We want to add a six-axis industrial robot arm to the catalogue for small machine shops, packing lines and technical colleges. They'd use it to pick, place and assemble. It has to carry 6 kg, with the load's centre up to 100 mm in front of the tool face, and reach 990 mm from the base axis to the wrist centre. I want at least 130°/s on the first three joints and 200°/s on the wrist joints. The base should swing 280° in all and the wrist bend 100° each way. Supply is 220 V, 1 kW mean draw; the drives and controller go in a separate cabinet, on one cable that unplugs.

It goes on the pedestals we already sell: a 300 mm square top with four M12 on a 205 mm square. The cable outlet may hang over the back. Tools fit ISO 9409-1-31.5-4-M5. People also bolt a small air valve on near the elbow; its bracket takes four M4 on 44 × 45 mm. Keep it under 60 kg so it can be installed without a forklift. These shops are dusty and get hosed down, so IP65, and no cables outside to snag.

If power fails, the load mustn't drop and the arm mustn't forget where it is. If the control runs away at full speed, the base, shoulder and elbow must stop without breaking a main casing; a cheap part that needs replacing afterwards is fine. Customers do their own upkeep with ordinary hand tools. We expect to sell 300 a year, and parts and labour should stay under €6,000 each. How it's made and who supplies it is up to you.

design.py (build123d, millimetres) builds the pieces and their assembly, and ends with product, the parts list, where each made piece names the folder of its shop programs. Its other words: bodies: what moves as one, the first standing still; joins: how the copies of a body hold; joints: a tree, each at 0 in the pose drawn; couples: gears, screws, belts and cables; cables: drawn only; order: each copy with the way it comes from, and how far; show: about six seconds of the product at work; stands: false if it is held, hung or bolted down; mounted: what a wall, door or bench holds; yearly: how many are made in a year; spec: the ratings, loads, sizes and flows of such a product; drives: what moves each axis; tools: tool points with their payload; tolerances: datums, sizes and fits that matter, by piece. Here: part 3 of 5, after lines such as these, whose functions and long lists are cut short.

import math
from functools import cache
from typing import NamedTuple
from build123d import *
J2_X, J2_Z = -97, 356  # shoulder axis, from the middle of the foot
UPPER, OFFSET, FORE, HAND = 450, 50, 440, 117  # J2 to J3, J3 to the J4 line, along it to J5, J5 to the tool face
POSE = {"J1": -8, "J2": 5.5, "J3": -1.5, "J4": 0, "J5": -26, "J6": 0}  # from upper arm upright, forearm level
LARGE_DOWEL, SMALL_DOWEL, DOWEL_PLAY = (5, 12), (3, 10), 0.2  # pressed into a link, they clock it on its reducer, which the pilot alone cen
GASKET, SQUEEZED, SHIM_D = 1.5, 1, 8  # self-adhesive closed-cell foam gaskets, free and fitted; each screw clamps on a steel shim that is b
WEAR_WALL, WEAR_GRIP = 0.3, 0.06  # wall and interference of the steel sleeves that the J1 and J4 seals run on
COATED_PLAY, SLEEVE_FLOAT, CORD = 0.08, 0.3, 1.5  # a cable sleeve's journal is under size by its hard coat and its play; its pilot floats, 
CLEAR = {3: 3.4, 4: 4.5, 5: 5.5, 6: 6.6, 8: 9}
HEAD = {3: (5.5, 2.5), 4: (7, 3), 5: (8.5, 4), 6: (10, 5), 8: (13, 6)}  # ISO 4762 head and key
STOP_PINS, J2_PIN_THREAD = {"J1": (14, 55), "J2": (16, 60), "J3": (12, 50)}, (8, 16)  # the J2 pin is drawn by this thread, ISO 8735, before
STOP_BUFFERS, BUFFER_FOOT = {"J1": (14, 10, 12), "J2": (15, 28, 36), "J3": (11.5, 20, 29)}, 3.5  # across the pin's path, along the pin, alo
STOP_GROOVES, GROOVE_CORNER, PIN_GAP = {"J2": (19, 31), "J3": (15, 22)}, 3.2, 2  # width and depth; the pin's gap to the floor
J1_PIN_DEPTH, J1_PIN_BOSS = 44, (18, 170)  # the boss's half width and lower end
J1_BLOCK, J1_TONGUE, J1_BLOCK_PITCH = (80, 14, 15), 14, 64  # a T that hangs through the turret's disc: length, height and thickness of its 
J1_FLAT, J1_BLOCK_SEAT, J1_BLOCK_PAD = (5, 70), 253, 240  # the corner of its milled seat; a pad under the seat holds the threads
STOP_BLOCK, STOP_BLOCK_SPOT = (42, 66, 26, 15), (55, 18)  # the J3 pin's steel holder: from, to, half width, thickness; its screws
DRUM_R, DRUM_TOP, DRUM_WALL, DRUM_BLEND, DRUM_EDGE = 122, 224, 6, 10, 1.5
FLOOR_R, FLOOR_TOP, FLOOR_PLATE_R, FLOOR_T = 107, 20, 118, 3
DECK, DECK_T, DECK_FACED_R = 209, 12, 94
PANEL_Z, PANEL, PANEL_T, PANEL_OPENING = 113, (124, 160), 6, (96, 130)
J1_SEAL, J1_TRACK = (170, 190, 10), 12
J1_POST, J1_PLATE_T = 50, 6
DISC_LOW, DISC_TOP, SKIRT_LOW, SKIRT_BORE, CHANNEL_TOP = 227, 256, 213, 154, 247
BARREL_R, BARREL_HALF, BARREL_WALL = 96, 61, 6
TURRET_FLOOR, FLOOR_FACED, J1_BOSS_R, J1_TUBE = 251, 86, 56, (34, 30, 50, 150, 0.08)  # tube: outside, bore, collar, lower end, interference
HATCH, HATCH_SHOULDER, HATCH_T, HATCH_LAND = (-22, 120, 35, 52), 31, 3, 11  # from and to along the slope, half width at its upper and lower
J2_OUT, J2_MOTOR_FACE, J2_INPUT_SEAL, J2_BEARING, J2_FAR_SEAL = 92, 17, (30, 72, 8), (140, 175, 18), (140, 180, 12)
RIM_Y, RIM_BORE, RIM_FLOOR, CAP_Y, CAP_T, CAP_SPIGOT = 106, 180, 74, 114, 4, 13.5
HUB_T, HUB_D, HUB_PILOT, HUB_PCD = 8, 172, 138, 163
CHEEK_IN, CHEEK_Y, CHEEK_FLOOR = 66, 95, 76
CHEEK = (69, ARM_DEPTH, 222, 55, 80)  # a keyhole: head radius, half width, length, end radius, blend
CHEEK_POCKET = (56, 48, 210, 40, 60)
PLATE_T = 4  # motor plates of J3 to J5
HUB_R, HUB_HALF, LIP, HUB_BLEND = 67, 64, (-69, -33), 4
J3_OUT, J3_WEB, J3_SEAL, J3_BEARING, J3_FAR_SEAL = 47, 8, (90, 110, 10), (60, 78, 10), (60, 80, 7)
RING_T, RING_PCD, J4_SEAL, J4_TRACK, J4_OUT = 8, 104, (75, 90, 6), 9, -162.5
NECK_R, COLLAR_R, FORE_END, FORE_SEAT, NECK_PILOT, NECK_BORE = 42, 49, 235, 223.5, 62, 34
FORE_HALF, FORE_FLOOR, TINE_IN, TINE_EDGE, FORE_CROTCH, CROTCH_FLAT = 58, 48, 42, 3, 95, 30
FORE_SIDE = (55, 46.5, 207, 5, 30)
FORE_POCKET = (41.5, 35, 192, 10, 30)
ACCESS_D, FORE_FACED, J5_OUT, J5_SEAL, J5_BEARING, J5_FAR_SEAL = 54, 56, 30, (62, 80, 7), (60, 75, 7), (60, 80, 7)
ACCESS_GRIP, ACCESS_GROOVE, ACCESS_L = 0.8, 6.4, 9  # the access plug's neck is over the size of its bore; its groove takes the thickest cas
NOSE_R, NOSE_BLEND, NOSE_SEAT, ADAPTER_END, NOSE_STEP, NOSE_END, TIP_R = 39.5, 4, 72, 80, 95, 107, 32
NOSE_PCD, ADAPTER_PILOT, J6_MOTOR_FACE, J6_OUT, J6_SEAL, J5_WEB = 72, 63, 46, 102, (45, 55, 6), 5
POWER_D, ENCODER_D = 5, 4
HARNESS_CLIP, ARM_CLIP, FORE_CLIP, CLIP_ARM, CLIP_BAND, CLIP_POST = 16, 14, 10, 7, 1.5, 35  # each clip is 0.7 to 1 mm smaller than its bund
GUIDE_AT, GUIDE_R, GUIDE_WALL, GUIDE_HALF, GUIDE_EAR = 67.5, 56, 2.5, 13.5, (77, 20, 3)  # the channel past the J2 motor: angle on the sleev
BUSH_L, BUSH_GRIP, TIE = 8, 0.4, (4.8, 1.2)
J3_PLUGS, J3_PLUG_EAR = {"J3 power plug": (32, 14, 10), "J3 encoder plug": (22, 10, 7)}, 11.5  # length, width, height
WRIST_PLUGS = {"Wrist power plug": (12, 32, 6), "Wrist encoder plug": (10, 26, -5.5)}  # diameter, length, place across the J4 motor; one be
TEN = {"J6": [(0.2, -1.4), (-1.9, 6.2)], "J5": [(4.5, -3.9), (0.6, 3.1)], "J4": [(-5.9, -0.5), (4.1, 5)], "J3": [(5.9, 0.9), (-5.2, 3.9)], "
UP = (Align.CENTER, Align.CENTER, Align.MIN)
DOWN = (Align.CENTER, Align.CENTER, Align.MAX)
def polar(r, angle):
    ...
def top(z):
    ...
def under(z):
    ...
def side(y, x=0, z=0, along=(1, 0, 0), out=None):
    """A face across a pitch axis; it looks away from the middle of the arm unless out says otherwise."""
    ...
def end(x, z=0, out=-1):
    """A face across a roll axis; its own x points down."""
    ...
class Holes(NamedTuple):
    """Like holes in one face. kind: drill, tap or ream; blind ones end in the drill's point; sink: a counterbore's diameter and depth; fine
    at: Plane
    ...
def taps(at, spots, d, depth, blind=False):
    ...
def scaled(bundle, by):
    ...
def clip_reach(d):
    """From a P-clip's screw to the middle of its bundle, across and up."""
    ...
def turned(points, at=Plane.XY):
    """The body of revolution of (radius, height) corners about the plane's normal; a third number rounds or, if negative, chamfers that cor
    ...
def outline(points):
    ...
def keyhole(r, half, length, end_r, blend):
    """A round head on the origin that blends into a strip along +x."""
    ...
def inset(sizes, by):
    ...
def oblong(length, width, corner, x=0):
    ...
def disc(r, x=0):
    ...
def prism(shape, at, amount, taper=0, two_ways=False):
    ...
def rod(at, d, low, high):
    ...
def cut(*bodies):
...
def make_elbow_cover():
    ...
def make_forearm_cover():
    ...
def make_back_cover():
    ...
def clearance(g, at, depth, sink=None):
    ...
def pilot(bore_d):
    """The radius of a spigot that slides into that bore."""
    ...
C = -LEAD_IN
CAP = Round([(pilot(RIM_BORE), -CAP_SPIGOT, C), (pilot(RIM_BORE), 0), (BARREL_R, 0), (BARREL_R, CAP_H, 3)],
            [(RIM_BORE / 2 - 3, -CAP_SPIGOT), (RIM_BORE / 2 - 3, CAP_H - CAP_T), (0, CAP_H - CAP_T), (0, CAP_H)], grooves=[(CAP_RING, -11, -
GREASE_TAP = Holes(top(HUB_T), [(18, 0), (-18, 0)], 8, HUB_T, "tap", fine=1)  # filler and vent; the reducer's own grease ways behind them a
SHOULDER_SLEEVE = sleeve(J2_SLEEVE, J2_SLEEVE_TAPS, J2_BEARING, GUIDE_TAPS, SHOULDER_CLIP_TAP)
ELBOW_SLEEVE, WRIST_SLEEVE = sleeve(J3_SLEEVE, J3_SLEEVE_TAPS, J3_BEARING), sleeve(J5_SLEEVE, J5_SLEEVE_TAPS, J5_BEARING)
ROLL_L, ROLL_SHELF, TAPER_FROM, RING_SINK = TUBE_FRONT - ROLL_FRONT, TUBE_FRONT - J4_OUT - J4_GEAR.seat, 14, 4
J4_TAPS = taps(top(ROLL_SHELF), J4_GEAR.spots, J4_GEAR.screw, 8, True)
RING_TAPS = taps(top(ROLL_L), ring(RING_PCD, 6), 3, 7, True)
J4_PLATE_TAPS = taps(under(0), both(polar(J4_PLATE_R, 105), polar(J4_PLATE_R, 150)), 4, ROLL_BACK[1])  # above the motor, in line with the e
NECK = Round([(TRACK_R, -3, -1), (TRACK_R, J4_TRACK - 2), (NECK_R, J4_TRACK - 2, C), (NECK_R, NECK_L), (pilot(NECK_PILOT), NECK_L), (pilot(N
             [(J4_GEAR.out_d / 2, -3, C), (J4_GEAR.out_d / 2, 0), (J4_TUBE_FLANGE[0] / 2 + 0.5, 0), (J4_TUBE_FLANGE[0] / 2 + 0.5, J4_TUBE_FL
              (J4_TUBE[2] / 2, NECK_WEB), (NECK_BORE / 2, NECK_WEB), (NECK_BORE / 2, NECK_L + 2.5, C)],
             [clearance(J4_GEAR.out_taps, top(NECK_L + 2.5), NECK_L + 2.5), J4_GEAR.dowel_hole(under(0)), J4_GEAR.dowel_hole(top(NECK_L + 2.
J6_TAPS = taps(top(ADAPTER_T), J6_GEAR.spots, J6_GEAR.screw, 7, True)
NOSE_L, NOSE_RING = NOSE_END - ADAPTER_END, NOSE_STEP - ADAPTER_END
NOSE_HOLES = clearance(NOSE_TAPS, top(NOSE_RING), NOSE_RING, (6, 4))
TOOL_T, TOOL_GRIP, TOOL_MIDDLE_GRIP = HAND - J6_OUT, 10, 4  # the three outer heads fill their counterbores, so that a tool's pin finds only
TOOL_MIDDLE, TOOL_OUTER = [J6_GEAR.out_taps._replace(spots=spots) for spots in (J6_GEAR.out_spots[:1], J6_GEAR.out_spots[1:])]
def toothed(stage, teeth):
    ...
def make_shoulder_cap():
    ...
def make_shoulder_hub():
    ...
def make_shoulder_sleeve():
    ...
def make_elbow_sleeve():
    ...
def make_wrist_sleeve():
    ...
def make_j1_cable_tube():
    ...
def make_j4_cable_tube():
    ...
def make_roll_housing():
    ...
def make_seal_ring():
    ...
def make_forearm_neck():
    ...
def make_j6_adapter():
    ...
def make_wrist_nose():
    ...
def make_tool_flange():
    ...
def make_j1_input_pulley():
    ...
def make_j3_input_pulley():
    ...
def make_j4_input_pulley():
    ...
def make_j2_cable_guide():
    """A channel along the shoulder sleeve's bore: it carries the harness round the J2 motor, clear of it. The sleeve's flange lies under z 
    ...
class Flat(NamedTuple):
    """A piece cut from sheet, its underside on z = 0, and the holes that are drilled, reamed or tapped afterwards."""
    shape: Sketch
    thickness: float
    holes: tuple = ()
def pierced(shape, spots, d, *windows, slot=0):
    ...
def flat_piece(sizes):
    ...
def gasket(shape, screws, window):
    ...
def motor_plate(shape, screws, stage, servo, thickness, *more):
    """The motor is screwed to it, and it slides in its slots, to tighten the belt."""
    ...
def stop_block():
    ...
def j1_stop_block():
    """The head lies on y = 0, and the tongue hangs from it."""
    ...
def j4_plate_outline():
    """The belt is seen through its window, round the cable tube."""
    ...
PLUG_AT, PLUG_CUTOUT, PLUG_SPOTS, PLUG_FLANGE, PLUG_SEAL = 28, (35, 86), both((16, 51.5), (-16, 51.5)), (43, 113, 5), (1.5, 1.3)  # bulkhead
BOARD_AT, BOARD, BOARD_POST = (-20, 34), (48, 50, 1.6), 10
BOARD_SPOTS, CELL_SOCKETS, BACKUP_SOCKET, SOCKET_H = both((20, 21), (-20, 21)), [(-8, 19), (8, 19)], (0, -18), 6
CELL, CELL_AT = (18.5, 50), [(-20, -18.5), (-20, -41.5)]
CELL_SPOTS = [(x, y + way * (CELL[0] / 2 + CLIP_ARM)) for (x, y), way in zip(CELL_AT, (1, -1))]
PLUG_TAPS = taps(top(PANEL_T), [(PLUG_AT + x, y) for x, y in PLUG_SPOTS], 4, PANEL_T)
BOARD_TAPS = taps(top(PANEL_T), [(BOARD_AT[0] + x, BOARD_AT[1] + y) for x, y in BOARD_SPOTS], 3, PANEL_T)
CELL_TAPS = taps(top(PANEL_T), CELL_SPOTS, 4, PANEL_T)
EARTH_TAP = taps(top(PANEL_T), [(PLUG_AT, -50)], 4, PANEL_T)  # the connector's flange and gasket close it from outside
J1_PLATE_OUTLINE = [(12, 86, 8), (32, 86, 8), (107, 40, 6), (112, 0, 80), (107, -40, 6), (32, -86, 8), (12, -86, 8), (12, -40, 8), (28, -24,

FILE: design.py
FLATS = {
    "Floor plate": lambda: Flat(pierced(disc(FLOOR_PLATE_R), FLOOR_TAPS.spots, CLEAR[4]), FLOOR_T),
    "Floor gasket": lambda: gasket(disc(FLOOR_PLATE_R + 1.5), FLOOR_TAPS, disc(FLOOR_R - 1.5)),
    "Connector plate": lambda: Flat(pierced(oblong(*PANEL, 6), [], 0, oblong(*PLUG_CUTOUT, 2, PLUG_AT)), PANEL_T, [clearance(BOX_TAPS, top(PANEL_T), PANEL_T), PLUG_TAPS, BOARD_TAPS, CELL_TAPS, EARTH_TAP]),
    "Connector gasket": lambda: gasket(oblong(*PANEL, 6), BOX_TAPS, oblong(*PANEL_OPENING, 10)),
    "Turret hatch": lambda: Flat(pierced(hatch_outline(), HATCH_SPOTS, CLEAR[4]), HATCH_T),
    "Hatch gasket": lambda: gasket(hatch_outline(), HATCH_TAPS, hatch_opening(1.5)),
    "Elbow gasket": lambda: gasket(keyhole(*CHEEK), ELBOW_COVER_HOLES, keyhole(*inset(CHEEK_POCKET, 1))),
    "Forearm gasket": lambda: gasket(keyhole(*FORE_SIDE), FORE_COVER_HOLES, keyhole(*inset(FORE_POCKET, 1.5))),
    "Back gasket": lambda: gasket(back_outline(1), BACK_COVER_HOLES, back_outline(18)),
    "J1 motor plate": lambda: motor_plate(outline(J1_PLATE_OUTLINE), J1_POST_TAPS, J1_BELT, SERVO_750, J1_PLATE_T, BASE_CLIP_TAP),
    "J3 motor plate": lambda: motor_plate(outline([(126, -46, 5), (178, -46, 20), (204, -28, 6), (204, 28, 6), (178, 46, 20), (126, 46, 5)]), J3_PLATE_TAPS, J3_BELT, SERVO_400, PLATE_T),
    "J4 motor plate": lambda: motor_plate(j4_plate_outline(), J4_PLATE_TAPS, J4_BELT, SERVO_100, PLATE_T),
    "J5 motor plate": lambda: motor_plate(oblong(76, 67, 5, J5_BELT.centres + 6.5), J5_PLATE_TAPS, J5_BELT, SERVO_100, PLATE_T),
    "J1 stop block": j1_stop_block,
    "J3 stop block": stop_block,
}


def make_flat(name):
    return flat_piece(FLATS[name]())


def make_battery_board():
    return flat_piece(Flat(pierced(oblong(*BOARD[:2], 2), BOARD_SPOTS, 3.2), BOARD[2]))


# ---------------------------------------------------------------- bought parts
@cache
def screw(d, length):
    head, key = HEAD[d]
    with BuildPart() as body:
        add(turned([(0, -length), (d / 2, -length, -0.12 * d), (d / 2, 0), (head / 2, 0), (head / 2, d, -0.1 * d), (0, d)]))
        with BuildSketch(top(d)):
            RegularPolygon(key / 2, 6, major_radius=False)
        extrude(amount=-0.55 * d, mode=Mode.SUBTRACT)
    return body.part


@cache
def button_screw(d, length):
    with BuildPart() as body:
        add(turned([(0, -length), (d / 2, -length, -0.12 * d), (d / 2, 0), (0.95 * d, 0), (0.95 * d, 0.1 * d), (0.75 * d, 0.37 * d), (0.39 * d, 0.55 * d), (0, 0.55 * d)]))
        with BuildSketch(top(0.55 * d)):
            RegularPolygon(HEAD[d - 1][1] / 2, 6, major_radius=False)
        extrude(amount=-0.33 * d, mode=Mode.SUBTRACT)
    return body.part


@cache
def set_screw(d, length):
    with BuildPart() as body:
        add(turned([(0, -length), (d / 2, -length, -0.12 * d), (d / 2, 0), (0, 0)]))
        with BuildSketch():
            RegularPolygon(d / 4, 6, major_radius=False)
        extrude(amount=-0.39 * length, mode=Mode.SUBTRACT)
    return body.part


@cache
def post(d, length, stud, flats):
    """A hexagon standoff: the stud points down from z = 0."""
    with BuildPart() as body:
        with BuildSketch():
            RegularPolygon(flats / 2, 6, major_radius=False)
        extrude(amount=length)
        Cylinder(d / 2, stud, align=DOWN)
        drill(taps(top(length), [(0, 0)], d, 2 * d))
    return body.part

def servo_section(m):
    with BuildSketch() as shape:
        Rectangle(m.frame, m.frame)
        with PolarLocations(m.pcd / 2 + m.screw, 4, 45):
            SlotOverall(HEAD[m.screw][0] + 1 + 2 * m.screw, HEAD[m.screw][0] + 1, mode=Mode.SUBTRACT)
        Circle(m.corners / 2 - 1, mode=Mode.INTERSECT)
    return shape.sketch


@cache
def make_servo_stator(m):
    with BuildPart() as case:
        with BuildSketch():
            Rectangle(m.frame, m.frame)
            Circle(m.corners / 2, mode=Mode.INTERSECT)
        extrude(amount=-m.flange)
        add(prism(servo_section(m), top(-m.flange), m.flange - STATOR_END * m.length))
        add(turned([(0, 0), (m.pilot / 2 - 0.01, 0), (m.pilot / 2 - 0.01, 2.5, C), (0, 2.5)]))
        cut(rod(top(0), m.shaft + 0.4, -m.length, 5), rod(top(0), 0.52 * m.frame + 1, -m.length, -m.flange - 6))
        drill(Holes(top(0), m.spots, CLEAR[m.screw], m.flange))
    return case.part


def servo_end(m, start, stop):
    with BuildPart() as case:
        add(prism(servo_section(m), top(-start * m.length), (start - stop) * m.length))
        with Locations(m.plug(stop == 1)):
            Box(PLUG_H, m.frame / 5, PLUG_L)
        cut(rod(top(0), m.shaft + 0.4, 4 - m.length, 0))
    return case.part


@cache
def make_servo_brake(m):
    return servo_end(m, STATOR_END, BRAKE_END)


@cache
def make_servo_encoder(m):
    return servo_end(m, BRAKE_END, 1)


def key_height(m):
    return m.shaft / 2 + 0.4 * m.key


@cache
def make_servo_rotor(m):
    with BuildPart() as rotor:
        add(turned([(0, 6 - m.length), (m.shaft / 2 - 0.005, 6 - m.length), (m.shaft / 2 - 0.005, m.shaft_l, C), (0, m.shaft_l)]))
        add(rod(top(0), 0.52 * m.frame, 1 - STATOR_END * m.length, -m.flange - 7))
        with Locations((key_height(m) / 2, 0, m.shaft_l - 2)):
            Box(key_height(m), m.key - 0.02, m.shaft_l - 8, align=DOWN)
    return rotor.part


def keyed_bore(m, low, high):
    cut(rod(top(0), m.shaft, low, high))
    with Locations((key_height(m) / 2 + 0.1, 0, low)):
        Box(key_height(m) + 0.2, m.key, high - low, align=UP, mode=Mode.SUBTRACT)


def set_screw_tap(hub, m, z):
    return taps(Plane((0, hub / 2, z), (1, 0, 0), (0, 1, 0)), [(0, 0)], 4, (hub - m.shaft) / 2 + 1)


def make_reducer_housing(g):
    r, low = g.body / 2 - 0.01, -g.seat - g.back
    with BuildPart() as case:
        add(turned([(g.shaft / 2 + 0.4, low), (r, low, C), (r, -g.seat), (g.od / 2 - 0.01, -g.seat), (g.od / 2 - 0.01, -g.front), (r, -g.front), (r, -OUT_PROUD, C),
                    (g.out_d / 2 + 0.4, -OUT_PROUD), (g.out_d / 2 + 0.4, -g.out_depth - 6), (g.shaft / 2 + 0.4, -g.out_depth - 6)]))
        drill(Holes(top(-g.front), g.spots, CLEAR[g.screw], g.flange))
    return case.part


def make_reducer_output(g):
    hole, low = g.shaft / 2 + 0.4 if g.bore else 0, -g.out_depth - 5.6
    with BuildPart() as flange:
        add(turned([(hole, low), (g.out_d / 2 - 0.01, low), (g.out_d / 2 - 0.01, 0, C), (hole, 0)]))
        cut(rod(top(low), g.shaft + 0.8, 0, 4))
        drill(g.out_taps)
        if g.dowel:
            drill(Holes(top(0), g.dowel_hole(top(0)).spots, g.dowel[0] + DOWEL_PLAY, g.dowel[1] / 2 + 1, blind=True))
    return flange.part


def make_reducer_input(g, m=None):
    """The wave generator on its hollow or plain shaft, or the input gear; with m it is bored for that motor."""
    back, high = -g.seat - g.back - 0.4, -1 if g.bore else -g.out_depth - 2
    with BuildPart() as shaft:
        add(rod(top(0), g.shaft, back, high))
        add(rod(top(0), g.in_d - 0.02, -g.length, back))
        if g.bore:
            cut(rod(top(0), g.bore, -g.length, 0))
            drill(g.in_taps)
        elif not m:  # the key of a plain input shaft
            with Locations((key_height(SERVO_100) / 2, 0, 2 - g.length)):
                Box(key_height(SERVO_100), SERVO_100.key - 0.02, g.in_l - 5, align=UP)
        if m:
            keyed_bore(m, -g.length, m.shaft_l - g.length)
            drill(set_screw_tap(g.in_d, m, g.set_screw - g.length))
    return shaft.part


def pinion_hub(stage, m):
    return m.shaft + (16 if stage.pitch == 5 else 8)


def pinion_middle(stage):
    return stage.form[7] + stage.form[6] + stage.form[5] / 2


def make_pinion(stage, m):
    """A flanged stock pulley: the end of its hub lies on z = 0."""
    _, _, land, _, _, face, flange, hub = stage.form
    tip = stage.radius(stage.pinion) - land
    with BuildPart() as pulley:
        with BuildSketch(top(hub + flange)):
            add(toothed(stage, stage.pinion))
        extrude(amount=face)
        add([rod(top(z), 2 * tip + 3, 0, flange) for z in (hub, hub + flange + face)])
        add(rod(top(0), pinion_hub(stage, m), 0, hub))
        keyed_bore(m, 0, hub + 2 * flange + face)
        drill(set_screw_tap(pinion_hub(stage, m), m, hub / 2))
    return pulley.part


def make_belt(stage):
    width, back, land, height, radius = stage.form[:5]
    r1, r2, c, a = stage.radius(stage.wheel), stage.radius(stage.pinion), stage.centres, stage.lean
    run, small = c * math.cos(a), r2 * (math.pi - 2 * a)

    def point(s, h):  # s along the loop, clockwise from the top of the input pulley; h outside the pitch line
        if s < run:
            return (r1 + h) * math.sin(a) + s * math.cos(a), (r1 + h) * math.cos(a) - s * math.sin(a)
        if s < run + small:
            x, y = polar(r2 + h, math.degrees(math.pi / 2 - a - (s - run) / r2))
            return c + x, y
        if s < 2 * run + small:
            x, y = point(2 * run + small - s, h)
            return x, -y
        return polar(r1 + h, math.degrees(a - math.pi / 2 - (s - 2 * run - small) / r1))

    flank = [(1.27 * radius, 0), (radius, 0.22 * height), (0.81 * radius, 0.7 * height), (0.32 * radius, 0.96 * height)]
    tooth = [(-u, h) for u, h in flank] + flank[::-1]
    with BuildPart() as belt:
        with BuildSketch():
            with BuildLine():
                Line(point(0, back), point(run, back))
                ThreePointArc(point(run, back), (c + r2 + back, 0), point(run + small, back))
                Line(point(run + small, back), point(2 * run + small, back))
                ThreePointArc(point(2 * run + small, back), (-r1 - back, 0), point(0, back))
            make_face()
            add(outline([point((k + 0.5) * stage.pitch + u, -land - h) for k in range(stage.teeth) for u, h in tooth]), mode=Mode.SUBTRACT)
        extrude(amount=width / 2, both=True)
    return belt.part


def make_seal(shaft, housing, width):
    r, h = shaft / 2, (housing - shaft) / 2
    return turned([(r + a * h, b * width) for a, b in [(0.93, 0), (1, 0.1), (1, 1), (0.3, 1), (0.25, 0.7), (0, 0.3), (0.25, 0.08), (0.42, 0.08), (0.46, 0.72), (0.74, 0.72), (0.74, 0)]])


def make_bearing_ring(sizes, outer):
    r, h, width = sizes[0] / 2, (sizes[1] - sizes[0]) / 2, sizes[2]
    seam = [(r + a * h - 0.05 * (not outer), z) for a, z in ((0.33, 0.3 * width), (0.2, 0.45 * width), (0.2, 0.55 * width), (0.33, 0.7 * width))]
    land = seam[0][0]
    if outer:
        return turned([(land, 0.5), (r + 0.7 * h, 0.5), (r + 0.7 * h, 0), (r + h, 0, -0.3), (r + h, width, -0.3), (r + 0.7 * h, width), (r + 0.7 * h, width - 0.5), (land, width - 0.5), *seam[::-1]])
    return turned([(r, 0, -0.3), (land, 0), *seam, (land, width), (r, width, -0.3)])


@cache
def make_clip(d):
    """A rubber-lined P-clip: the screw is on the origin, the bundle runs along y."""
    reach, r = clip_reach(d)
    with BuildPart() as clip:
        with BuildSketch(Plane.XZ):
            with Locations((-reach, r)):
                Circle(r)
            with Locations((-reach, 0)):
                Rectangle(reach + 4.5, 2, align=Align.MIN)
            with Locations((-reach, r)):
                Circle(d / 2, mode=Mode.SUBTRACT)
        extrude(amount=5, both=True)
        Cylinder(CLEAR[4] / 2, 2, align=UP, mode=Mode.SUBTRACT)
    return clip.part


def make_connector():
    with BuildPart() as housing:
        add(prism(oblong(*PLUG_FLANGE), top(0), 4))
        add(prism(oblong(43, 94, 6), top(0), 27))
        cut(prism(oblong(36, 86, 3), top(18), 10))
        add(prism(oblong(33, 78, 2), top(-14), 40))  # the insert
        with Locations(top(26)):
            with GridLocations(5, 6, 6, 12):
                Cylinder(1.3, 5, align=DOWN, mode=Mode.SUBTRACT)
        for y in (-1, 1):  # the two latches
            add(prism(outline([(y * 26, 9, 3), (y * 44, 9, 3), (y * 46, 36, 2), (y * 38, 36, 2)]), Plane.YZ.offset(-23.5), 2))
            add(prism(outline([(y * 26, 9, 3), (y * 44, 9, 3), (y * 46, 36, 2), (y * 38, 36, 2)]), Plane.YZ.offset(21.5), 2))
            add(prism(outline([(y * 39, 31), (y * 45, 31), (y * 45, 35), (y * 39, 35)]), Plane.YZ, 22, 0, True))
        drill(Holes(top(4), PLUG_SPOTS, CLEAR[4], 4))
    return housing.part


def make_connector_seal():
    return flat_piece(Flat(pierced(oblong(*PLUG_FLANGE), PLUG_SPOTS, CLEAR[4], oblong(*PLUG_CUTOUT, 2)), PLUG_SEAL[0]))


@cache
def make_grease_plug():
    with BuildPart() as plug:
        add(turned([(0, -7), (4, -7, -0.8), (4, 0), (6, 0), (6, 4, C), (0, 4)]))
        with BuildSketch(top(4)):
            RegularPolygon(2, 6, major_radius=False)
        extrude(amount=-4, mode=Mode.SUBTRACT)
    return plug.part


def make_access_plug():
    r, neck = ACCESS_D / 2, (ACCESS_D + ACCESS_GRIP) / 2
    return turned([(0, 2), (r + 2.5, 2, 1), (r + 2.5, 0), (neck, 0), (neck, -ACCESS_GROOVE), (neck + 0.8, -ACCESS_GROOVE), (r - 0.5, -ACCESS_L), (r - 2.5, -ACCESS_L), (r - 2.5, 0), (0, 0)])


@cache
def make_buffer(j):
    """A straight block; in a groove the edges of its foot, on +y, are rounded."""
    across, high, length = STOP_BUFFERS[j]
    with BuildPart() as buffer:
        Box(across, length, high)
        if j in STOP_GROOVES:
            fillet(buffer.edges().filter_by(Axis.Z).group_by(Axis.Y)[-1], BUFFER_FOOT)
    return buffer.part


def make_j2_stop_pin():
    with BuildPart() as pin:
        add(make_pin(*STOP_PINS["J2"]))
        drill(taps(top(STOP_PINS["J2"][1]), [(0, 0)], *J2_PIN_THREAD, True))
    return pin.part


def make_wear_sleeve(seal, width):
    return make_ring(seal[0] - 2 * WEAR_WALL - WEAR_GRIP, seal[0], width)


def make_bush(bore_d, bundle):
    """A rubber bush, slit to each hole, that its bore squeezes shut round the cables; the slits are undrawn"""
    with BuildPart() as bush:
        add(turned([(0, -BUSH_L), ((bore_d + BUSH_GRIP) / 2, -BUSH_L, -0.8), ((bore_d + BUSH_GRIP) / 2, 0), (bore_d / 2 + 2, 0), (bore_d / 2 + 2, 2, 0.8), (0, 2)]))
        drill(*[Holes(top(2), [pair[k] for pair in bundle.values()], d, BUSH_L + 2) for k, d in enumerate((POWER_D, ENCODER_D))])
    return bush.part


def make_tie(m, under_it):
    """A cable tie round a motor, and round the cables or plugs that lie on it: the place and the diameter of each."""
    flat = m.frame / 2
    corner = (m.corners / 2 - 1) * math.sqrt(2) - flat
    with BuildSketch() as inside:
        add(outline([(flat, corner), (corner, flat), (-corner, flat), (-flat, corner), (-flat, -corner), (-corner, -flat), (corner, -flat), (flat, -corner)]))
        for x, y, d in under_it:
            with Locations((x, y)):
                Circle(d / 2)
        make_hull()
    with BuildPart() as tie:
        with BuildSketch():
            add(inside.sketch)
            offset(amount=TIE[1])
            add(inside.sketch, mode=Mode.SUBTRACT)
        extrude(amount=TIE[0] / 2, both=True)
    return tie.part


def make_j3_plug(name):
    """A mated plug and socket: the screw of its ear is on the origin, the cables run along x."""
    length, width, high = J3_PLUGS[name]
    with BuildPart() as plug:
        with Locations((0, -J3_PLUG_EAR)):
            Box(length, width, high, align=UP)
            fillet(plug.edges().filter_by(Axis.X), 1.5)
            Box(length / 3, width / 3, high + 1.5, align=UP)  # the latch
        with Locations((0, -2)):
            Box(10, 13, 2, align=UP)
        Cylinder(CLEAR[4] / 2, 2, align=UP, mode=Mode.SUBTRACT)
    return plug.part


def make_wrist_plug(name):
    """A mated round plug and socket, about its middle."""
    r, half = WRIST_PLUGS[name][0] / 2, WRIST_PLUGS[name][1] / 2
    return turned([(0, -half), (r, -half, C), (r, 4), (r - 0.5, 4), (r - 0.5, 5), (r, 5), (r, half, C), (0, half)])


@cache
def make_ring(inside, outside, thickness):
    return turned([(inside / 2, 0), (outside / 2, 0), (outside / 2, thickness), (inside / 2, thickness)])


@cache
def make_pin(d, length):
    return turned([(0, 0), (d / 2, 0, -0.1 * d), (d / 2, length, -0.1 * d), (0, length)])


@cache
def make_o_ring(groove_r):
    with BuildPart() as cord:
        Torus(groove_r + CORD / 2, CORD / 2)
    return cord.part


EARTH_WASHER, TOOTHED_WASHER = (4.1, 7.6, 0.9), (4.3, 8, 0.5)


@cache
def make_earth_tag():
    return flat_piece(Flat(pierced(oblong(20, 8, 3, -6), [(0, 0)], 4.3), 1))


# ---------------------------------------------------------------- the links in their pose
BASE = Location()
TURRET = Rot(0, 0, POSE["J1"])
ARM = TURRET * Pos(J2_X, 0, J2_Z) * Rot(0, POSE["J2"], 0)
ELBOW = ARM * Pos(0, 0, UPPER) * Rot(0, POSE["J3"], 0)
FOREARM = ELBOW * Pos(-FORE, 0, OFFSET) * Rot(POSE["J4"], 0, 0)
WRIST = FOREARM * Rot(0, POSE["J5"], 0)
FLANGE = WRIST * Rot(POSE["J6"], 0, 0)
FLIP = Rot(180, 0, 0)


def on(frame, plane, lift=0):
    return frame * plane.offset(lift).location


ROLL_AT, NECK_AT = on(ELBOW, ROLL_FACE), on(FOREARM, end(FORE + J4_OUT))
RING_AT = ROLL_AT * Pos(0, 0, ROLL_L)
ADAPTER_AT, NOSE_AT, TOOL_AT = on(WRIST, end(-NOSE_SEAT)), on(WRIST, end(-ADAPTER_END)), on(FLANGE, end(-J6_OUT))
HUB_AT, PANEL_AT = on(ARM, HUB_TAPS.at), on(BASE, BOX_FACE, SQUEEZED)

# Each reducer by its housing, by its output, and by its input shaft; each motor by its flange.
GEAR_AT = {"J1": Pos(0, 0, J1_OUT), "J2": on(TURRET, side(-J2_OUT, J2_X, J2_Z)), "J3": on(ARM, cheek(-J3_OUT)) * FLIP,
           "J4": on(ELBOW, end(J4_OUT, OFFSET)), "J5": on(FOREARM, side(-J5_OUT)) * FLIP, "J6": on(WRIST, end(-J6_OUT))}
OUT_AT = {"J1": TURRET * Pos(0, 0, J1_OUT), "J2": HUB_AT, "J3": on(ELBOW, side(-J3_OUT)) * FLIP, "J4": NECK_AT, "J5": on(WRIST, side(-J5_OUT)) * FLIP, "J6": TOOL_AT}
GEARS = {"J1": J1_GEAR, "J2": J2_GEAR, "J3": J3_GEAR, "J4": J4_GEAR, "J5": J5_GEAR, "J6": J6_GEAR}
SERVOS = {"J1": SERVO_750, "J2": SERVO_750, "J3": SERVO_400, "J4": SERVO_100, "J5": SERVO_100, "J6": SERVO_100_SEALED}
BELTS = {"J1": J1_BELT, "J3": J3_BELT, "J4": J4_BELT, "J5": J5_BELT}
INPUT_END = {j: GEAR_AT[j] * Pos(0, 0, -g.length) * FLIP for j, g in GEARS.items()}
BELT_AT = {j: INPUT_END[j] * Pos(0, 0, PULLEY_WEB - BELTS[j].form[0] / 2 - 1) for j in ("J1", "J3", "J4")}
BELT_AT["J5"] = INPUT_END["J5"] * Pos(0, 0, -J5_BELT.form[5] / 2 - J5_BELT.form[6] + 0.3)
WHEEL_AT = {j: INPUT_END[j] * Rot(0, 0, BELTS[j].phases[0]) for j in BELTS}
INPUT_AT = {j: WHEEL_AT[j] * FLIP * Pos(0, 0, GEARS[j].length) if j in BELTS else GEAR_AT[j] for j in GEARS}
FACING = {"J1": -1, "J3": 1, "J4": -1, "J5": 1}  # whether the motor's shaft points the same way as the reducer's
PLATE_AT = {"J1": Pos(0, 0, DECK - DECK_T - J1_POST - J1_PLATE_T), "J3": on(ARM, cheek(-CHEEK_FLOOR)), "J4": ROLL_AT * Pos(0, 0, -PLATE_T), "J5": on(FOREARM, side(-FORE_FLOOR))}
PLUG_TURN = {"J1": 90, "J3": 180, "J4": -90, "J5": 0}
MOTOR_AT = {j: PLATE_AT[j] * Pos(BELTS[j].centres, 0) * Rot(0, 0, PLUG_TURN[j]) for j in BELTS}
MOTOR_AT |= {"J2": on(TURRET, side(-J2_MOTOR_FACE, J2_X, J2_Z)), "J6": on(WRIST, end(-J6_MOTOR_FACE)) * Rot(0, 0, 180)}
PINION_AT = {j: BELT_AT[j] * Pos(s.centres, 0) * Rot(0, 0, s.phases[1]) * Rot(90 - 90 * FACING[j], 0, 0) * Pos(0, 0, -pinion_middle(s)) for j, s in BELTS.items()}
J5_WHEEL_AT = BELT_AT["J5"] * Rot(0, 0, J5_BELT.phases[0]) * Pos(0, 0, -pinion_middle(J5_BELT))
ROTOR_AT = {j: MOTOR_AT[j] * Rot(0, 0, (MOTOR_AT[j].inverse() * PINION_AT.get(j, GEAR_AT[j])).orientation.Z) for j in GEARS}


def set_screw_at(hub_at, hub, m, z, length):
    return on(hub_at, set_screw_tap(hub, m, z).at, length - (hub - m.shaft) / 2)


SET_SCREW_AT = {j: set_screw_at(PINION_AT[j], pinion_hub(s, SERVOS[j]), SERVOS[j], s.form[7] / 2, 4) for j, s in BELTS.items()}
SET_SCREW_AT |= {j: set_screw_at(GEAR_AT[j], GEARS[j].in_d, SERVOS[j], GEARS[j].set_screw - GEARS[j].length, 4) for j in ("J2", "J6")}
SET_SCREW_AT["J5 input"] = set_screw_at(J5_WHEEL_AT, pinion_hub(J5_BELT, SERVO_100), SERVO_100, J5_BELT.form[7] / 2, 4)
CAP_AT = [on(ARM, side(y * RIM_Y)) for y in (-1, 1)]
CAP_SCREW_AT = [on(ARM, g.at, 6 - BARREL_R + pilot(RIM_BORE)) * Pos(x, y) for g in CAP_TAPS for x, y in g.spots]
BUFFER_AT = {j: [on(frame, STOP_FACE[j], STOP_BUFFERS[j][1] / 2 - STOP_GROOVES[j][1]) * at for at in buffer_places(j)] for j, frame in (("J2", TURRET), ("J3", ELBOW))}
BUFFER_AT["J1"] = [on(TURRET, J1_BLOCK_FACE, DISC_LOW - J1_BLOCK_SEAT + STOP_BUFFERS["J1"][1] / 2) * Pos(x * (J1_TONGUE + STOP_BUFFERS["J1"][2]) / 2, 0) * Rot(0, 0, 90) for x in (-1, 1)]
J1_BLOCK_AT = on(TURRET, J1_BLOCK_FACE) * on(BASE, Plane.XZ, -J1_BLOCK[2] / 2)
PIN_AT = {j: on(ARM, g.at, PIN_GAP - STOP_GROOVES[j][1] - gap) * Pos(*g.spots[0]) for j, g, gap in (("J2", J2_PIN_HOLE, J2_OUT - BARREL_HALF), ("J3", J3_PIN_HOLE, CHEEK_FLOOR - HUB_HALF))}
PIN_AT["J1"] = Pos(*J1_PIN_HOLE.spots[0], DRUM_TOP - J1_PIN_DEPTH)
LARGE_DOWEL_AT = [on(frame, g.at, -LARGE_DOWEL[1] / 2) * Pos(*g.spots[0]) for frame, g in ((TURRET, J1_DOWEL), (HUB_AT, J2_GEAR.dowel_hole(top(0))), (ARM, HUB_DOWEL))]
LARGE_DOWEL_AT += [ROLL_AT * Pos(x, y, -LARGE_DOWEL[1] / 2) for x, y in ROLL_DOWELS.spots]
SMALL_DOWEL_AT = [on(frame, g.at, -SMALL_DOWEL[1] / 2) * Pos(*g.spots[0]) for frame, g in ((ELBOW, J3_DOWEL), (NECK_AT, NECK.holes[1]), (NECK_AT, NECK.holes[2]), (WRIST, J5_DOWEL))]
FAR_FACE = {"J2": on(TURRET, J2_BEARING_SEAT.at), "J3": on(ELBOW, J3_BEARING_SEAT.at), "J5": on(WRIST, J5_BEARING_SEAT.at)}
BEARING_AT = {j: FAR_FACE[j] * Pos(0, 0, -deep) for j, deep in (("J2", J2_DEEP), ("J3", J3_DEEP), ("J5", J5_DEEP))}
SLEEVE_AT = {"J2": on(ARM, J2_SLEEVE_TAPS.at), "J3": on(ARM, J3_SLEEVE_TAPS.at), "J5": on(FOREARM, J5_SLEEVE_TAPS.at)}
SLEEVES = {"J2": ("Shoulder sleeve", SHOULDER_SLEEVE), "J3": ("Elbow sleeve", ELBOW_SLEEVE), "J5": ("Wrist sleeve", WRIST_SLEEVE)}
SEALS = {  # sizes, the mouth of its seat, the piece that holds it, grams
    "J1 seal": (J1_SEAL, on(BASE, J1_SEAT.at), "Base", 75),
    "J2 input seal": (J2_INPUT_SEAL, on(TURRET, side(-J2_WALL, J2_X, J2_Z, out=1), J2_INPUT_SEAL[2]), "Turret", 40),
    "J2 far seal": (J2_FAR_SEAL, FAR_FACE["J2"], "Turret", 130),
    "J3 seal": (J3_SEAL, on(ELBOW, J3_HUB_SEAT.at), "Elbow housing", 42),
    "J3 far seal": (J3_FAR_SEAL, FAR_FACE["J3"], "Elbow housing", 21),
    "J4 seal": (J4_SEAL, RING_AT * Pos(0, 0, RING_T), "Seal ring", 17),
    "J5 seal": (J5_SEAL, on(WRIST, J5_HUB_SEAT.at), "Wrist body", 19),
    "J5 far seal": (J5_FAR_SEAL, FAR_FACE["J5"], "Wrist body", 21),
    "J6 seal": (J6_SEAL, NOSE_AT * Pos(0, 0, NOSE_L), "Wrist nose", 6),
}
CELL_CLIP_AT = [PANEL_AT * Pos(*spot) * FLIP * Rot(0, 0, turn) for spot, turn in zip(CELL_SPOTS, (-90, 90))]
BOARD_PLACE = PANEL_AT * Pos(*BOARD_AT) * FLIP * Pos(0, 0, BOARD_POST)
EARTH_AT = [PANEL_AT * Pos(*EARTH_TAP.spots[0]) * FLIP, Pos(*BASE_EARTH_TAP.spots[0], DECK - DECK_T) * Rot(0, 0, 180) * FLIP]  # on the connector plate, and on the base's machined deck
EARTH_STACK = TOOTHED_WASHER[2] + 1 + EARTH_WASHER[2]

# The harness is held on both sides of each joint: J1 by the base's clip and the turret's bush, J2 by that bush and the shoulder's clip, J3 by the arm's clip and the tie on the J4 motor.
# There it ends in two plugs. The wrist's own harness is held for J4 by a second tie and the forearm's clip, and for J5 by that clip and the tie on the J6 motor.
CLIP_POST_AT = PLATE_AT["J1"] * Pos(*BASE_CLIP_TAP.spots[0]) * FLIP
HARNESS_CLIP_AT = CLIP_POST_AT * Pos(0, 0, CLIP_POST) * Rot(0, 0, -90)
SHOULDER_CLIP_AT = on(SLEEVE_AT["J2"], SHOULDER_CLIP_TAP.at) * Pos(*SHOULDER_CLIP_TAP.spots[0])
ARM_CLIP_AT = on(ARM, ARM_CLIP_TAP.at) * Pos(*ARM_CLIP_TAP.spots[0]) * Rot(0, 0, -90)
FORE_CLIP_AT = on(FOREARM, FORE_CLIP_TAP.at) * Pos(*FORE_CLIP_TAP.spots[0]) * Rot(0, 0, -90)
GUIDE_PLACE = on(SLEEVE_AT["J2"], GUIDE_TAPS.at) * Rot(0, 0, GUIDE_AT)
TURRET_BUSH_AT, SPREAD_TEN = on(TURRET, top(TURRET_FLOOR)), scaled(TEN, 1.4)
SIX_D, WRIST_ROW = 13.3, {"J5": (3.5, -3.5), "J6": (8.5, -7.5)}  # the bundle under the J4 motor, and where the wrist's power and encoder cables lie across its top


def lying_on(j, *things):
    """Round things, by their place across a motor and their diameter, that lie on it."""
    return [((SERVOS[j].frame + d) / 2, y, d) for y, d in things]


TIES = {  # its motor, how far behind the flange, its turn from the plugs, and what it holds
    **{j: (j, behind, 0, lying_on(j, (SERVOS[j].plug(0).Y, POWER_D), (SERVOS[j].plug(1).Y, ENCODER_D))) for j, behind in (("J2", 25), ("J6", 47))},
    "J4": ("J4", 75, -90, [*lying_on("J4", *[(y, d) for d, _, y in WRIST_PLUGS.values()]), (-(SERVO_100.frame + SIX_D) / 2, 0, SIX_D)]),
    "Wrist": ("J4", 42, -90, lying_on("J4", *[thing for pair in WRIST_ROW.values() for thing in zip(pair, (POWER_D, ENCODER_D))]))}
TIE_AT = {name: MOTOR_AT[j] * Pos(0, 0, -behind) * Rot(0, 0, turn) for name, (j, behind, turn, _) in TIES.items()}
WRIST_PLUG_AT = {name: TIE_AT["J4"] * Pos(x, y) for name, (x, y, _) in zip(WRIST_PLUGS, TIES["J4"][3])}
# The sockets of the J3 motor would be out of reach, so its leads end in plugs under the far cover.
J3_PLUG_AT = {name: on(ARM, ARM_PLUG_TAPS.at) * Pos(x, y) * Rot(0, 0, 180 * (y > 0)) for name, (x, y) in zip(J3_PLUGS, ARM_PLUG_TAPS.spots)}


class Screws(NamedTuple):
    """Screws of one name: the body they ride on, their thread and length, and where their heads bear."""
    body: str
    d: int
    length: int
    places: list
    button: bool = False


def screws(body, frame, holes, grip, length, button=False):
    return Screws(body, holes.d, length, [on(frame, holes.at, grip) * Pos(x, y) for x, y in holes.spots], button)


def motor_screws(j, body, length):
    m = SERVOS[j]
    return screws(body, MOTOR_AT[j], taps(under(0), m.spots, m.screw, length), m.flange, length)


# Every stud, and every screw but the earth screws, whose threads have no way to the outside, is set with a sealing thread lock, and every metal-to-metal joint of the housing with flange sealant; neither is drawn or listed
SCREWS = {
    "J1 flange screw": screws("base", BASE, J1_TAPS, J1_GEAR.flange, 20),
    "J1 output screw": screws("turret", OUT_AT["J1"], J1_GEAR.out_taps, TURRET_FLOOR - J1_OUT, 25),
    "J1 pulley screw": screws("J1 input", INPUT_AT["J1"], J1_GEAR.in_taps, PULLEY_WEB, 20),
    "J1 motor screw": motor_screws("J1", "base", 14),
    "J1 plate screw": screws("base", PLATE_AT["J1"], taps(under(0), J1_POSTS, 6, 12), 0, 16),
    "Base clip screw": Screws("base", 4, 8, [HARNESS_CLIP_AT * Pos(0, 0, 2)]),
    "Floor screw": screws("base", BASE, FLOOR_TAPS, SQUEEZED + FLOOR_T, 10, True),

    "Connector plate screw": screws("base", BASE, BOX_TAPS, SQUEEZED + PANEL_T, 14),
    "Connector screw": screws("base", PANEL_AT, PLUG_TAPS, 4 + PLUG_SEAL[1], 10),
    "Board screw": screws("base", BOARD_PLACE, taps(top(0), BOARD_SPOTS, 3, 6), BOARD[2], 6),
    "Battery clip screw": Screws("base", 4, 8, [at * Pos(0, 0, 2) for at in CELL_CLIP_AT]),
    "Earth screw": Screws("base", 4, 8, [at * Pos(0, 0, EARTH_STACK) for at in EARTH_AT]),
    "J1 stop screw": screws("turret", TURRET, J1_BLOCK_TAPS, J1_BLOCK[1], 25),
    "Hatch screw": screws("turret", TURRET, HATCH_TAPS, SQUEEZED + HATCH_T, 10, True),
    "J2 flange screw": screws("turret", TURRET, J2_TAPS, J2_GEAR.flange, 30),
    "J2 motor screw": motor_screws("J2", "turret", 16),
    "J2 output screw": screws("upper arm", HUB_AT, J2_GEAR.out_taps, HUB_T, 20),
    "J2 hub screw": screws("upper arm", ARM, HUB_TAPS, HUB_T, 16),
    "J2 sleeve screw": screws("upper arm", ARM, J2_SLEEVE_TAPS, J2_SLEEVE[3], 14),
    "Guide screw": screws("upper arm", SLEEVE_AT["J2"], GUIDE_TAPS, GUIDE_EAR[2], 8),
    "Shoulder clip screw": screws("upper arm", SLEEVE_AT["J2"], SHOULDER_CLIP_TAP, 2, 6),
    "J3 flange screw": screws("upper arm", ARM, J3_TAPS, J3_GEAR.flange, 20),
    "J3 output screw": screws("elbow", OUT_AT["J3"], J3_GEAR.out_taps, J3_WEB, 14),
    "J3 pulley screw": screws("J3 input", INPUT_AT["J3"], J3_GEAR.in_taps, PULLEY_WEB, 20),
    "J3 motor screw": motor_screws("J3", "upper arm", 10),
    "J3 plate screw": screws("upper arm", ARM, J3_PLATE_TAPS, PLATE_T, 12),
    "J3 sleeve screw": screws("upper arm", ARM, J3_SLEEVE_TAPS, J3_SLEEVE[3], 12),
    "Arm clip screw": screws("upper arm", ARM, ARM_CLIP_TAP, 2, 6),
    "Arm plug screw": screws("upper arm", ARM, ARM_PLUG_TAPS, 2, 6),
    "Stop block screw": screws("upper arm", ARM, STOP_BLOCK_TAPS, STOP_BLOCK[3], 25),
    "Near elbow cover screw": screws("upper arm", ARM, ELBOW_COVER_TAPS[0], 5, 12),
    "Far elbow cover screw": screws("upper arm", ARM, ELBOW_COVER_TAPS[1], 5, 12),
    "Back cover screw": screws("elbow", ELBOW, BACK_TAPS, 4, 10),
    "Roll housing screw": screws("elbow", ELBOW, ROLL_TAPS, ROLL_L + RING_T - RING_SINK, 90),
    "Seal ring screw": screws("elbow", ROLL_AT, RING_TAPS, RING_T - 3, 10),
    "J4 flange screw": screws("elbow", ROLL_AT, J4_TAPS, J4_GEAR.flange, 14),
    "J4 pulley screw": screws("J4 input", INPUT_AT["J4"], J4_GEAR.in_taps, PULLEY_WEB, 20),
    "J4 motor screw": motor_screws("J4", "elbow", 8),
    "J4 plate screw": screws("elbow", ROLL_AT, J4_PLATE_TAPS, PLATE_T, 12),
    "J4 output screw": screws("forearm", NECK_AT, J4_GEAR.out_taps, FORE + J4_OUT - FORE_SEAT, 60),
    "J5 flange screw": screws("forearm", FOREARM, J5_TAPS, J5_GEAR.flange, 10),
    "J5 output screw": screws("wrist", OUT_AT["J5"], J5_GEAR.out_taps, J5_WEB, 12),
    "J5 motor screw": motor_screws("J5", "forearm", 8),
    "J5 plate screw": screws("forearm", FOREARM, J5_PLATE_TAPS, PLATE_T, 10),
    "J5 sleeve screw": screws("forearm", FOREARM, J5_SLEEVE_TAPS, J5_SLEEVE[3], 8),
    "Forearm clip screw": screws("forearm", FOREARM, FORE_CLIP_TAP, 2, 6),
    "Near forearm cover screw": screws("forearm", FOREARM, FORE_COVER_TAPS[0], 4, 12),
    "Far forearm cover screw": screws("forearm", FOREARM, FORE_COVER_TAPS[1], 4, 12),
    "J6 motor screw": motor_screws("J6", "wrist", 10),
    "J6 flange screw": screws("wrist", ADAPTER_AT, J6_TAPS, J6_GEAR.flange, 12),
    "Nose screw": screws("wrist", WRIST, NOSE_TAPS, NOSE_STEP - NOSE_SEAT - NOSE_HOLES.sink[1], 25),
    "Tool flange screw": screws("flange", TOOL_AT, TOOL_OUTER, TOOL_GRIP, 16),
    "Tool flange middle screw": screws("flange", TOOL_AT, TOOL_MIDDLE, TOOL_MIDDLE_GRIP, 10),
}
GASKETED = {"Floor": (BASE, FLOOR_TAPS), "Connector plate": (BASE, BOX_TAPS), "Hatch": (TURRET, HATCH_TAPS), "Back cover": (ELBOW, BACK_TAPS),
            **{f"{hand} {link} cover": (frame, g) for link, frame, groups in (("elbow", ARM, ELBOW_COVER_TAPS), ("forearm", FOREARM, FORE_COVER_TAPS)) for hand, g in zip(("Near", "Far"), groups)}}
SHIM_AT = [(name, on(frame, g.at) * Pos(x, y)) for name, (frame, g) in GASKETED.items() for x, y in g.spots]


def screwed(name):
    s = SCREWS[name]
    return [at * (button_screw if s.button else screw)(s.d, s.length) for at in s.places]


def seal(name):
    sizes, mouth_at = SEALS[name][:2]
    return mouth_at * Pos(0, 0, -sizes[2]) * make_seal(*sizes)


def o_ring(at, sizes):
    r, low, high = sizes.grooves[0]
    return at * Pos(0, 0, (low + high) / 2) * make_o_ring(r)


if __name__ == "__main__":
    cap, elbow_cover, forearm_cover = make_shoulder_cap(), make_elbow_cover(), make_forearm_cover()
    elbow_gasket, forearm_gasket = make_flat("Elbow gasket"), make_flat("Forearm gasket")
    assembly = Compound(children=[
        BASE * make_base(),  # Base-1
        TURRET * make_turret(),  # Turret-1
        ARM * make_upper_arm(),  # Upper arm-1
        ELBOW * make_elbow_housing(),  # Elbow housing-1
        ROLL_AT * make_roll_housing(),  # Roll housing-1
        RING_AT * make_seal_ring(),  # Seal ring-1
        NECK_AT * make_forearm_neck(),  # Forearm neck-1
        FOREARM * make_forearm(),  # Forearm-1
        WRIST * make_wrist_body(),  # Wrist body-1
        ADAPTER_AT * make_j6_adapter(),  # J6 adapter-1
        NOSE_AT * make_wrist_nose(),  # Wrist nose-1
        TOOL_AT * make_tool_flange(),  # Tool flange-1
        *[at * cap for at in CAP_AT],  # Shoulder cap
        *[on(ARM, g.at, SQUEEZED) * elbow_cover for g in ELBOW_COVER_TAPS],  # Elbow cover
        *[on(FOREARM, g.at, SQUEEZED) * forearm_cover for g in FORE_COVER_TAPS],  # Forearm cover
        on(ELBOW, BACK_FACE, SQUEEZED) * make_back_cover(),  # Back cover-1
        on(TURRET, HATCH_FACE, SQUEEZED) * make_flat("Turret hatch"),  # Turret hatch-1
        on(BASE, FLOOR_TAPS.at, SQUEEZED) * make_flat("Floor plate"),  # Floor plate-1
        PANEL_AT * make_flat("Connector plate"),  # Connector plate-1
        *[on(ARM, g.at) * elbow_gasket for g in ELBOW_COVER_TAPS],  # Elbow gasket
        *[on(FOREARM, g.at) * forearm_gasket for g in FORE_COVER_TAPS],  # Forearm gasket
        on(ELBOW, BACK_FACE) * make_flat("Back gasket"),  # Back gasket-1
        on(TURRET, HATCH_FACE) * make_flat("Hatch gasket"),  # Hatch gasket-1
        on(BASE, FLOOR_TAPS.at) * make_flat("Floor gasket"),  # Floor gasket-1
        on(BASE, BOX_FACE) * make_flat("Connector gasket"),  # Connector gasket-1
        HUB_AT * make_shoulder_hub(),  # Shoulder hub-1
        SLEEVE_AT["J2"] * make_shoulder_sleeve(),  # Shoulder sleeve-1
        SLEEVE_AT["J3"] * make_elbow_sleeve(),  # Elbow sleeve-1
        SLEEVE_AT["J5"] * make_wrist_sleeve(),  # Wrist sleeve-1
        OUT_AT["J1"] * make_j1_cable_tube(),  # J1 cable tube-1
        NECK_AT * make_j4_cable_tube(),  # J4 cable tube-1
        GUIDE_PLACE * make_j2_cable_guide(),  # J2 cable guide-1
        J1_BLOCK_AT * make_flat("J1 stop block"),  # J1 stop block-1
        on(ARM, STOP_BLOCK_TAPS.at) * make_flat("J3 stop block"),  # J3 stop block-1
        MOTOR_AT["J1"] * make_servo_stator(SERVOS["J1"]),  # J1 motor stator-1
        MOTOR_AT["J1"] * make_servo_brake(SERVOS["J1"]),  # J1 motor brake-1
        MOTOR_AT["J1"] * make_servo_encoder(SERVOS["J1"]),  # J1 motor encoder-1
        ROTOR_AT["J1"] * make_servo_rotor(SERVOS["J1"]),  # J1 motor rotor-1
        GEAR_AT["J1"] * make_reducer_housing(J1_GEAR),  # J1 reducer housing-1
        OUT_AT["J1"] * make_reducer_output(J1_GEAR),  # J1 reducer output-1
        INPUT_AT["J1"] * make_reducer_input(J1_GEAR),  # J1 reducer input-1
        PLATE_AT["J1"] * make_flat("J1 motor plate"),  # J1 motor plate-1
        PINION_AT["J1"] * make_pinion(J1_BELT, SERVOS["J1"]),  # J1 motor pulley-1
        BELT_AT["J1"] * make_belt(J1_BELT),  # J1 belt-1
        WHEEL_AT["J1"] * make_j1_input_pulley(),  # J1 input pulley-1
        MOTOR_AT["J2"] * make_servo_stator(SERVOS["J2"]),  # J2 motor stator-1
        MOTOR_AT["J2"] * make_servo_brake(SERVOS["J2"]),  # J2 motor brake-1
        MOTOR_AT["J2"] * make_servo_encoder(SERVOS["J2"]),  # J2 motor encoder-1
        ROTOR_AT["J2"] * make_servo_rotor(SERVOS["J2"]),  # J2 motor rotor-1
        GEAR_AT["J2"] * make_reducer_housing(J2_GEAR),  # J2 reducer housing-1
        OUT_AT["J2"] * make_reducer_output(J2_GEAR),  # J2 reducer output-1
        INPUT_AT["J2"] * make_reducer_input(J2_GEAR, SERVOS["J2"]),  # J2 reducer input-1
        MOTOR_AT["J3"] * make_servo_stator(SERVOS["J3"]),  # J3 motor stator-1
        MOTOR_AT["J3"] * make_servo_brake(SERVOS["J3"]),  # J3 motor brake-1
        MOTOR_AT["J3"] * make_servo_encoder(SERVOS["J3"]),  # J3 motor encoder-1
        ROTOR_AT["J3"] * make_servo_rotor(SERVOS["J3"]),  # J3 motor rotor-1
        GEAR_AT["J3"] * make_reducer_housing(J3_GEAR),  # J3 reducer housing-1
        OUT_AT["J3"] * make_reducer_output(J3_GEAR),  # J3 reducer output-1
        INPUT_AT["J3"] * make_reducer_input(J3_GEAR),  # J3 reducer input-1
        PLATE_AT["J3"] * make_flat("J3 motor plate"),  # J3 motor plate-1
        PINION_AT["J3"] * make_pinion(J3_BELT, SERVOS["J3"]),  # J3 motor pulley-1
        BELT_AT["J3"] * make_belt(J3_BELT),  # J3 belt-1
        WHEEL_AT["J3"] * make_j3_input_pulley(),  # J3 input pulley-1
        MOTOR_AT["J4"] * make_servo_stator(SERVOS["J4"]),  # J4 motor stator-1
        MOTOR_AT["J4"] * make_servo_brake(SERVOS["J4"]),  # J4 motor brake-1
        MOTOR_AT["J4"] * make_servo_encoder(SERVOS["J4"]),  # J4 motor encoder-1
        ROTOR_AT["J4"] * make_servo_rotor(SERVOS["J4"]),  # J4 motor rotor-1
        GEAR_AT["J4"] * make_reducer_housing(J4_GEAR),  # J4 reducer housing-1
        OUT_AT["J4"] * make_reducer_output(J4_GEAR),  # J4 reducer output-1
        INPUT_AT["J4"] * make_reducer_input(J4_GEAR),  # J4 reducer input-1
        PLATE_AT["J4"] * make_flat("J4 motor plate"),  # J4 motor plate-1
        PINION_AT["J4"] * make_pinion(J4_BELT, SERVOS["J4"]),  # J4 motor pulley-1
        BELT_AT["J4"] * make_belt(J4_BELT),  # J4 belt-1
        WHEEL_AT["J4"] * make_j4_input_pulley(),  # J4 input pulley-1
        MOTOR_AT["J5"] * make_servo_stator(SERVOS["J5"]),  # J5 motor stator-1
        MOTOR_AT["J5"] * make_servo_brake(SERVOS["J5"]),  # J5 motor brake-1
        MOTOR_AT["J5"] * make_servo_encoder(SERVOS["J5"]),  # J5 motor encoder-1
        ROTOR_AT["J5"] * make_servo_rotor(SERVOS["J5"]),  # J5 motor rotor-1
        GEAR_AT["J5"] * make_reducer_housing(J5_GEAR),  # J5 reducer housing-1
        OUT_AT["J5"] * make_reducer_output(J5_GEAR),  # J5 reducer output-1
        INPUT_AT["J5"] * make_reducer_input(J5_GEAR),  # J5 reducer input-1
        PLATE_AT["J5"] * make_flat("J5 motor plate"),  # J5 motor plate-1
        PINION_AT["J5"] * make_pinion(J5_BELT, SERVOS["J5"]),  # J5 motor pulley-1
        BELT_AT["J5"] * make_belt(J5_BELT),  # J5 belt-1
        J5_WHEEL_AT * make_pinion(J5_BELT, SERVO_100),  # J5 input pulley-1
        MOTOR_AT["J6"] * make_servo_stator(SERVOS["J6"]),  # J6 motor stator-1
        MOTOR_AT["J6"] * make_servo_brake(SERVOS["J6"]),  # J6 motor brake-1
        MOTOR_AT["J6"] * make_servo_encoder(SERVOS["J6"]),  # J6 motor encoder-1
        ROTOR_AT["J6"] * make_servo_rotor(SERVOS["J6"]),  # J6 motor rotor-1
        GEAR_AT["J6"] * make_reducer_housing(J6_GEAR),  # J6 reducer housing-1
        OUT_AT["J6"] * make_reducer_output(J6_GEAR),  # J6 reducer output-1
        INPUT_AT["J6"] * make_reducer_input(J6_GEAR, SERVOS["J6"]),  # J6 reducer input-1
        *[at * set_screw(4, 4) for at in SET_SCREW_AT.values()],  # Shaft set screw
        *[at * set_screw(4, 6) for at in CAP_SCREW_AT],  # Cap set screw
        *[on(BASE, under(DECK - DECK_T)) * Pos(x, y) * post(6, J1_POST, 10, 10) for x, y in J1_POSTS],  # J1 motor post
        seal("J1 seal"),  # J1 seal-1
        seal("J2 input seal"),  # J2 input seal-1
        seal("J2 far seal"),  # J2 far seal-1
        seal("J3 seal"),  # J3 seal-1
        seal("J3 far seal"),  # J3 far seal-1
        seal("J4 seal"),  # J4 seal-1
        seal("J5 seal"),  # J5 seal-1
        seal("J5 far seal"),  # J5 far seal-1
        seal("J6 seal"),  # J6 seal-1
        TURRET * Pos(0, 0, SKIRT_LOW + 1) * make_wear_sleeve(J1_SEAL, J1_TRACK),  # J1 wear sleeve-1
        NECK_AT * Pos(0, 0, -2) * make_wear_sleeve(J4_SEAL, J4_TRACK),  # J4 wear sleeve-1
        o_ring(SLEEVE_AT["J2"], SHOULDER_SLEEVE),  # J2 sleeve O-ring-1
        o_ring(SLEEVE_AT["J3"], ELBOW_SLEEVE),  # J3 sleeve O-ring-1
        o_ring(SLEEVE_AT["J5"], WRIST_SLEEVE),  # J5 sleeve O-ring-1
        BEARING_AT["J2"] * make_bearing_ring(J2_BEARING, True),  # J2 bearing outer ring-1
        BEARING_AT["J2"] * make_bearing_ring(J2_BEARING, False),  # J2 bearing inner ring-1
        BEARING_AT["J3"] * make_bearing_ring(J3_BEARING, True),  # J3 bearing outer ring-1
        BEARING_AT["J3"] * make_bearing_ring(J3_BEARING, False),  # J3 bearing inner ring-1
        BEARING_AT["J5"] * make_bearing_ring(J5_BEARING, True),  # J5 bearing outer ring-1
        BEARING_AT["J5"] * make_bearing_ring(J5_BEARING, False),  # J5 bearing inner ring-1
        *[o_ring(at, CAP) for at in CAP_AT],  # Cap seal
        *[on(HUB_AT, GREASE_TAP.at) * Pos(x, y) * make_grease_plug() for x, y in GREASE_TAP.spots],  # Grease plug
        *[at * make_buffer("J1") for at in BUFFER_AT["J1"]],  # J1 stop buffer
        *[at * make_buffer("J2") for at in BUFFER_AT["J2"]],  # J2 stop buffer
        *[at * make_buffer("J3") for at in BUFFER_AT["J3"]],  # J3 stop buffer
        PIN_AT["J1"] * make_pin(*STOP_PINS["J1"]),  # J1 stop pin-1
        PIN_AT["J2"] * make_j2_stop_pin(),  # J2 stop pin-1
        PIN_AT["J3"] * make_pin(*STOP_PINS["J3"]),  # J3 stop pin-1
        *[at * make_pin(*LARGE_DOWEL) for at in LARGE_DOWEL_AT],  # Large dowel
        *[at * make_pin(*SMALL_DOWEL) for at in SMALL_DOWEL_AT],  # Small dowel
        on(FOREARM, end(FORE_CROTCH)) * make_access_plug(),  # Access plug-1
        PANEL_AT * Pos(PLUG_AT, 0, PANEL_T) * make_connector_seal(),  # Connector seal-1
        PANEL_AT * Pos(PLUG_AT, 0, PANEL_T + PLUG_SEAL[1]) * make_connector(),  # Connector-1
        BOARD_PLACE * make_battery_board(),  # Battery board-1
        *[BOARD_PLACE * Pos(x, y, -BOARD_POST) * post(3, BOARD_POST, PANEL_T, 5.5) for x, y in BOARD_SPOTS],  # Board post
        *[at * make_clip(CELL[0]) for at in CELL_CLIP_AT],  # Battery clip
        *[at * Pos(-CELL[0] / 2 - CLIP_ARM, CELL[1] / 2, CELL[0] / 2 + CLIP_BAND) * Rot(90, 0, 0) * make_pin(*CELL) for at in CELL_CLIP_AT],  # Encoder battery
        *[at * make_ring(*TOOTHED_WASHER) for at in EARTH_AT],  # Earth toothed washer
        *[at * Pos(0, 0, TOOTHED_WASHER[2]) * make_earth_tag() for at in EARTH_AT],  # Earth tag
        *[at * Pos(0, 0, EARTH_STACK - EARTH_WASHER[2]) * make_ring(*EARTH_WASHER) for at in EARTH_AT],  # Earth washer
        *[at * make_ring(4.1, SHIM_D, SQUEEZED) for _, at in SHIM_AT],  # Gasket shim
        CLIP_POST_AT * post(4, CLIP_POST, 6, 7),  # Clip post-1
        HARNESS_CLIP_AT * make_clip(HARNESS_CLIP),  # Harness clip-1
        SHOULDER_CLIP_AT * make_clip(ARM_CLIP),  # Shoulder cable clip-1
        ARM_CLIP_AT * make_clip(ARM_CLIP),  # Arm cable clip-1
        FORE_CLIP_AT * make_clip(FORE_CLIP),  # Forearm cable clip-1
        TURRET_BUSH_AT * make_bush(J1_TUBE[1], SPREAD_TEN),  # Turret cable bush-1
        TIE_AT["J2"] * make_tie(SERVOS["J2"], TIES["J2"][3]),  # J2 cable tie-1
        TIE_AT["J4"] * make_tie(SERVOS["J4"], TIES["J4"][3]),  # J4 cable tie-1
        TIE_AT["Wrist"] * make_tie(SERVOS["J4"], TIES["Wrist"][3]),  # Wrist cable tie-1
        TIE_AT["J6"] * make_tie(SERVOS["J6"], TIES["J6"][3]),  # J6 cable tie-1
        J3_PLUG_AT["J3 power plug"] * make_j3_plug("J3 power plug"),  # J3 power plug-1
        J3_PLUG_AT["J3 encoder plug"] * make_j3_plug("J3 encoder plug"),  # J3 encoder plug-1
        WRIST_PLUG_AT["Wrist power plug"] * make_wrist_plug("Wrist power plug"),  # Wrist power plug-1
        WRIST_PLUG_AT["Wrist encoder plug"] * make_wrist_plug("Wrist encoder plug"),  # Wrist encoder plug-1
        *screwed("J1 flange screw"),  # J1 flange screw
        *screwed("J1 output screw"),  # J1 output screw
        *screwed("J1 pulley screw"),  # J1 pulley screw
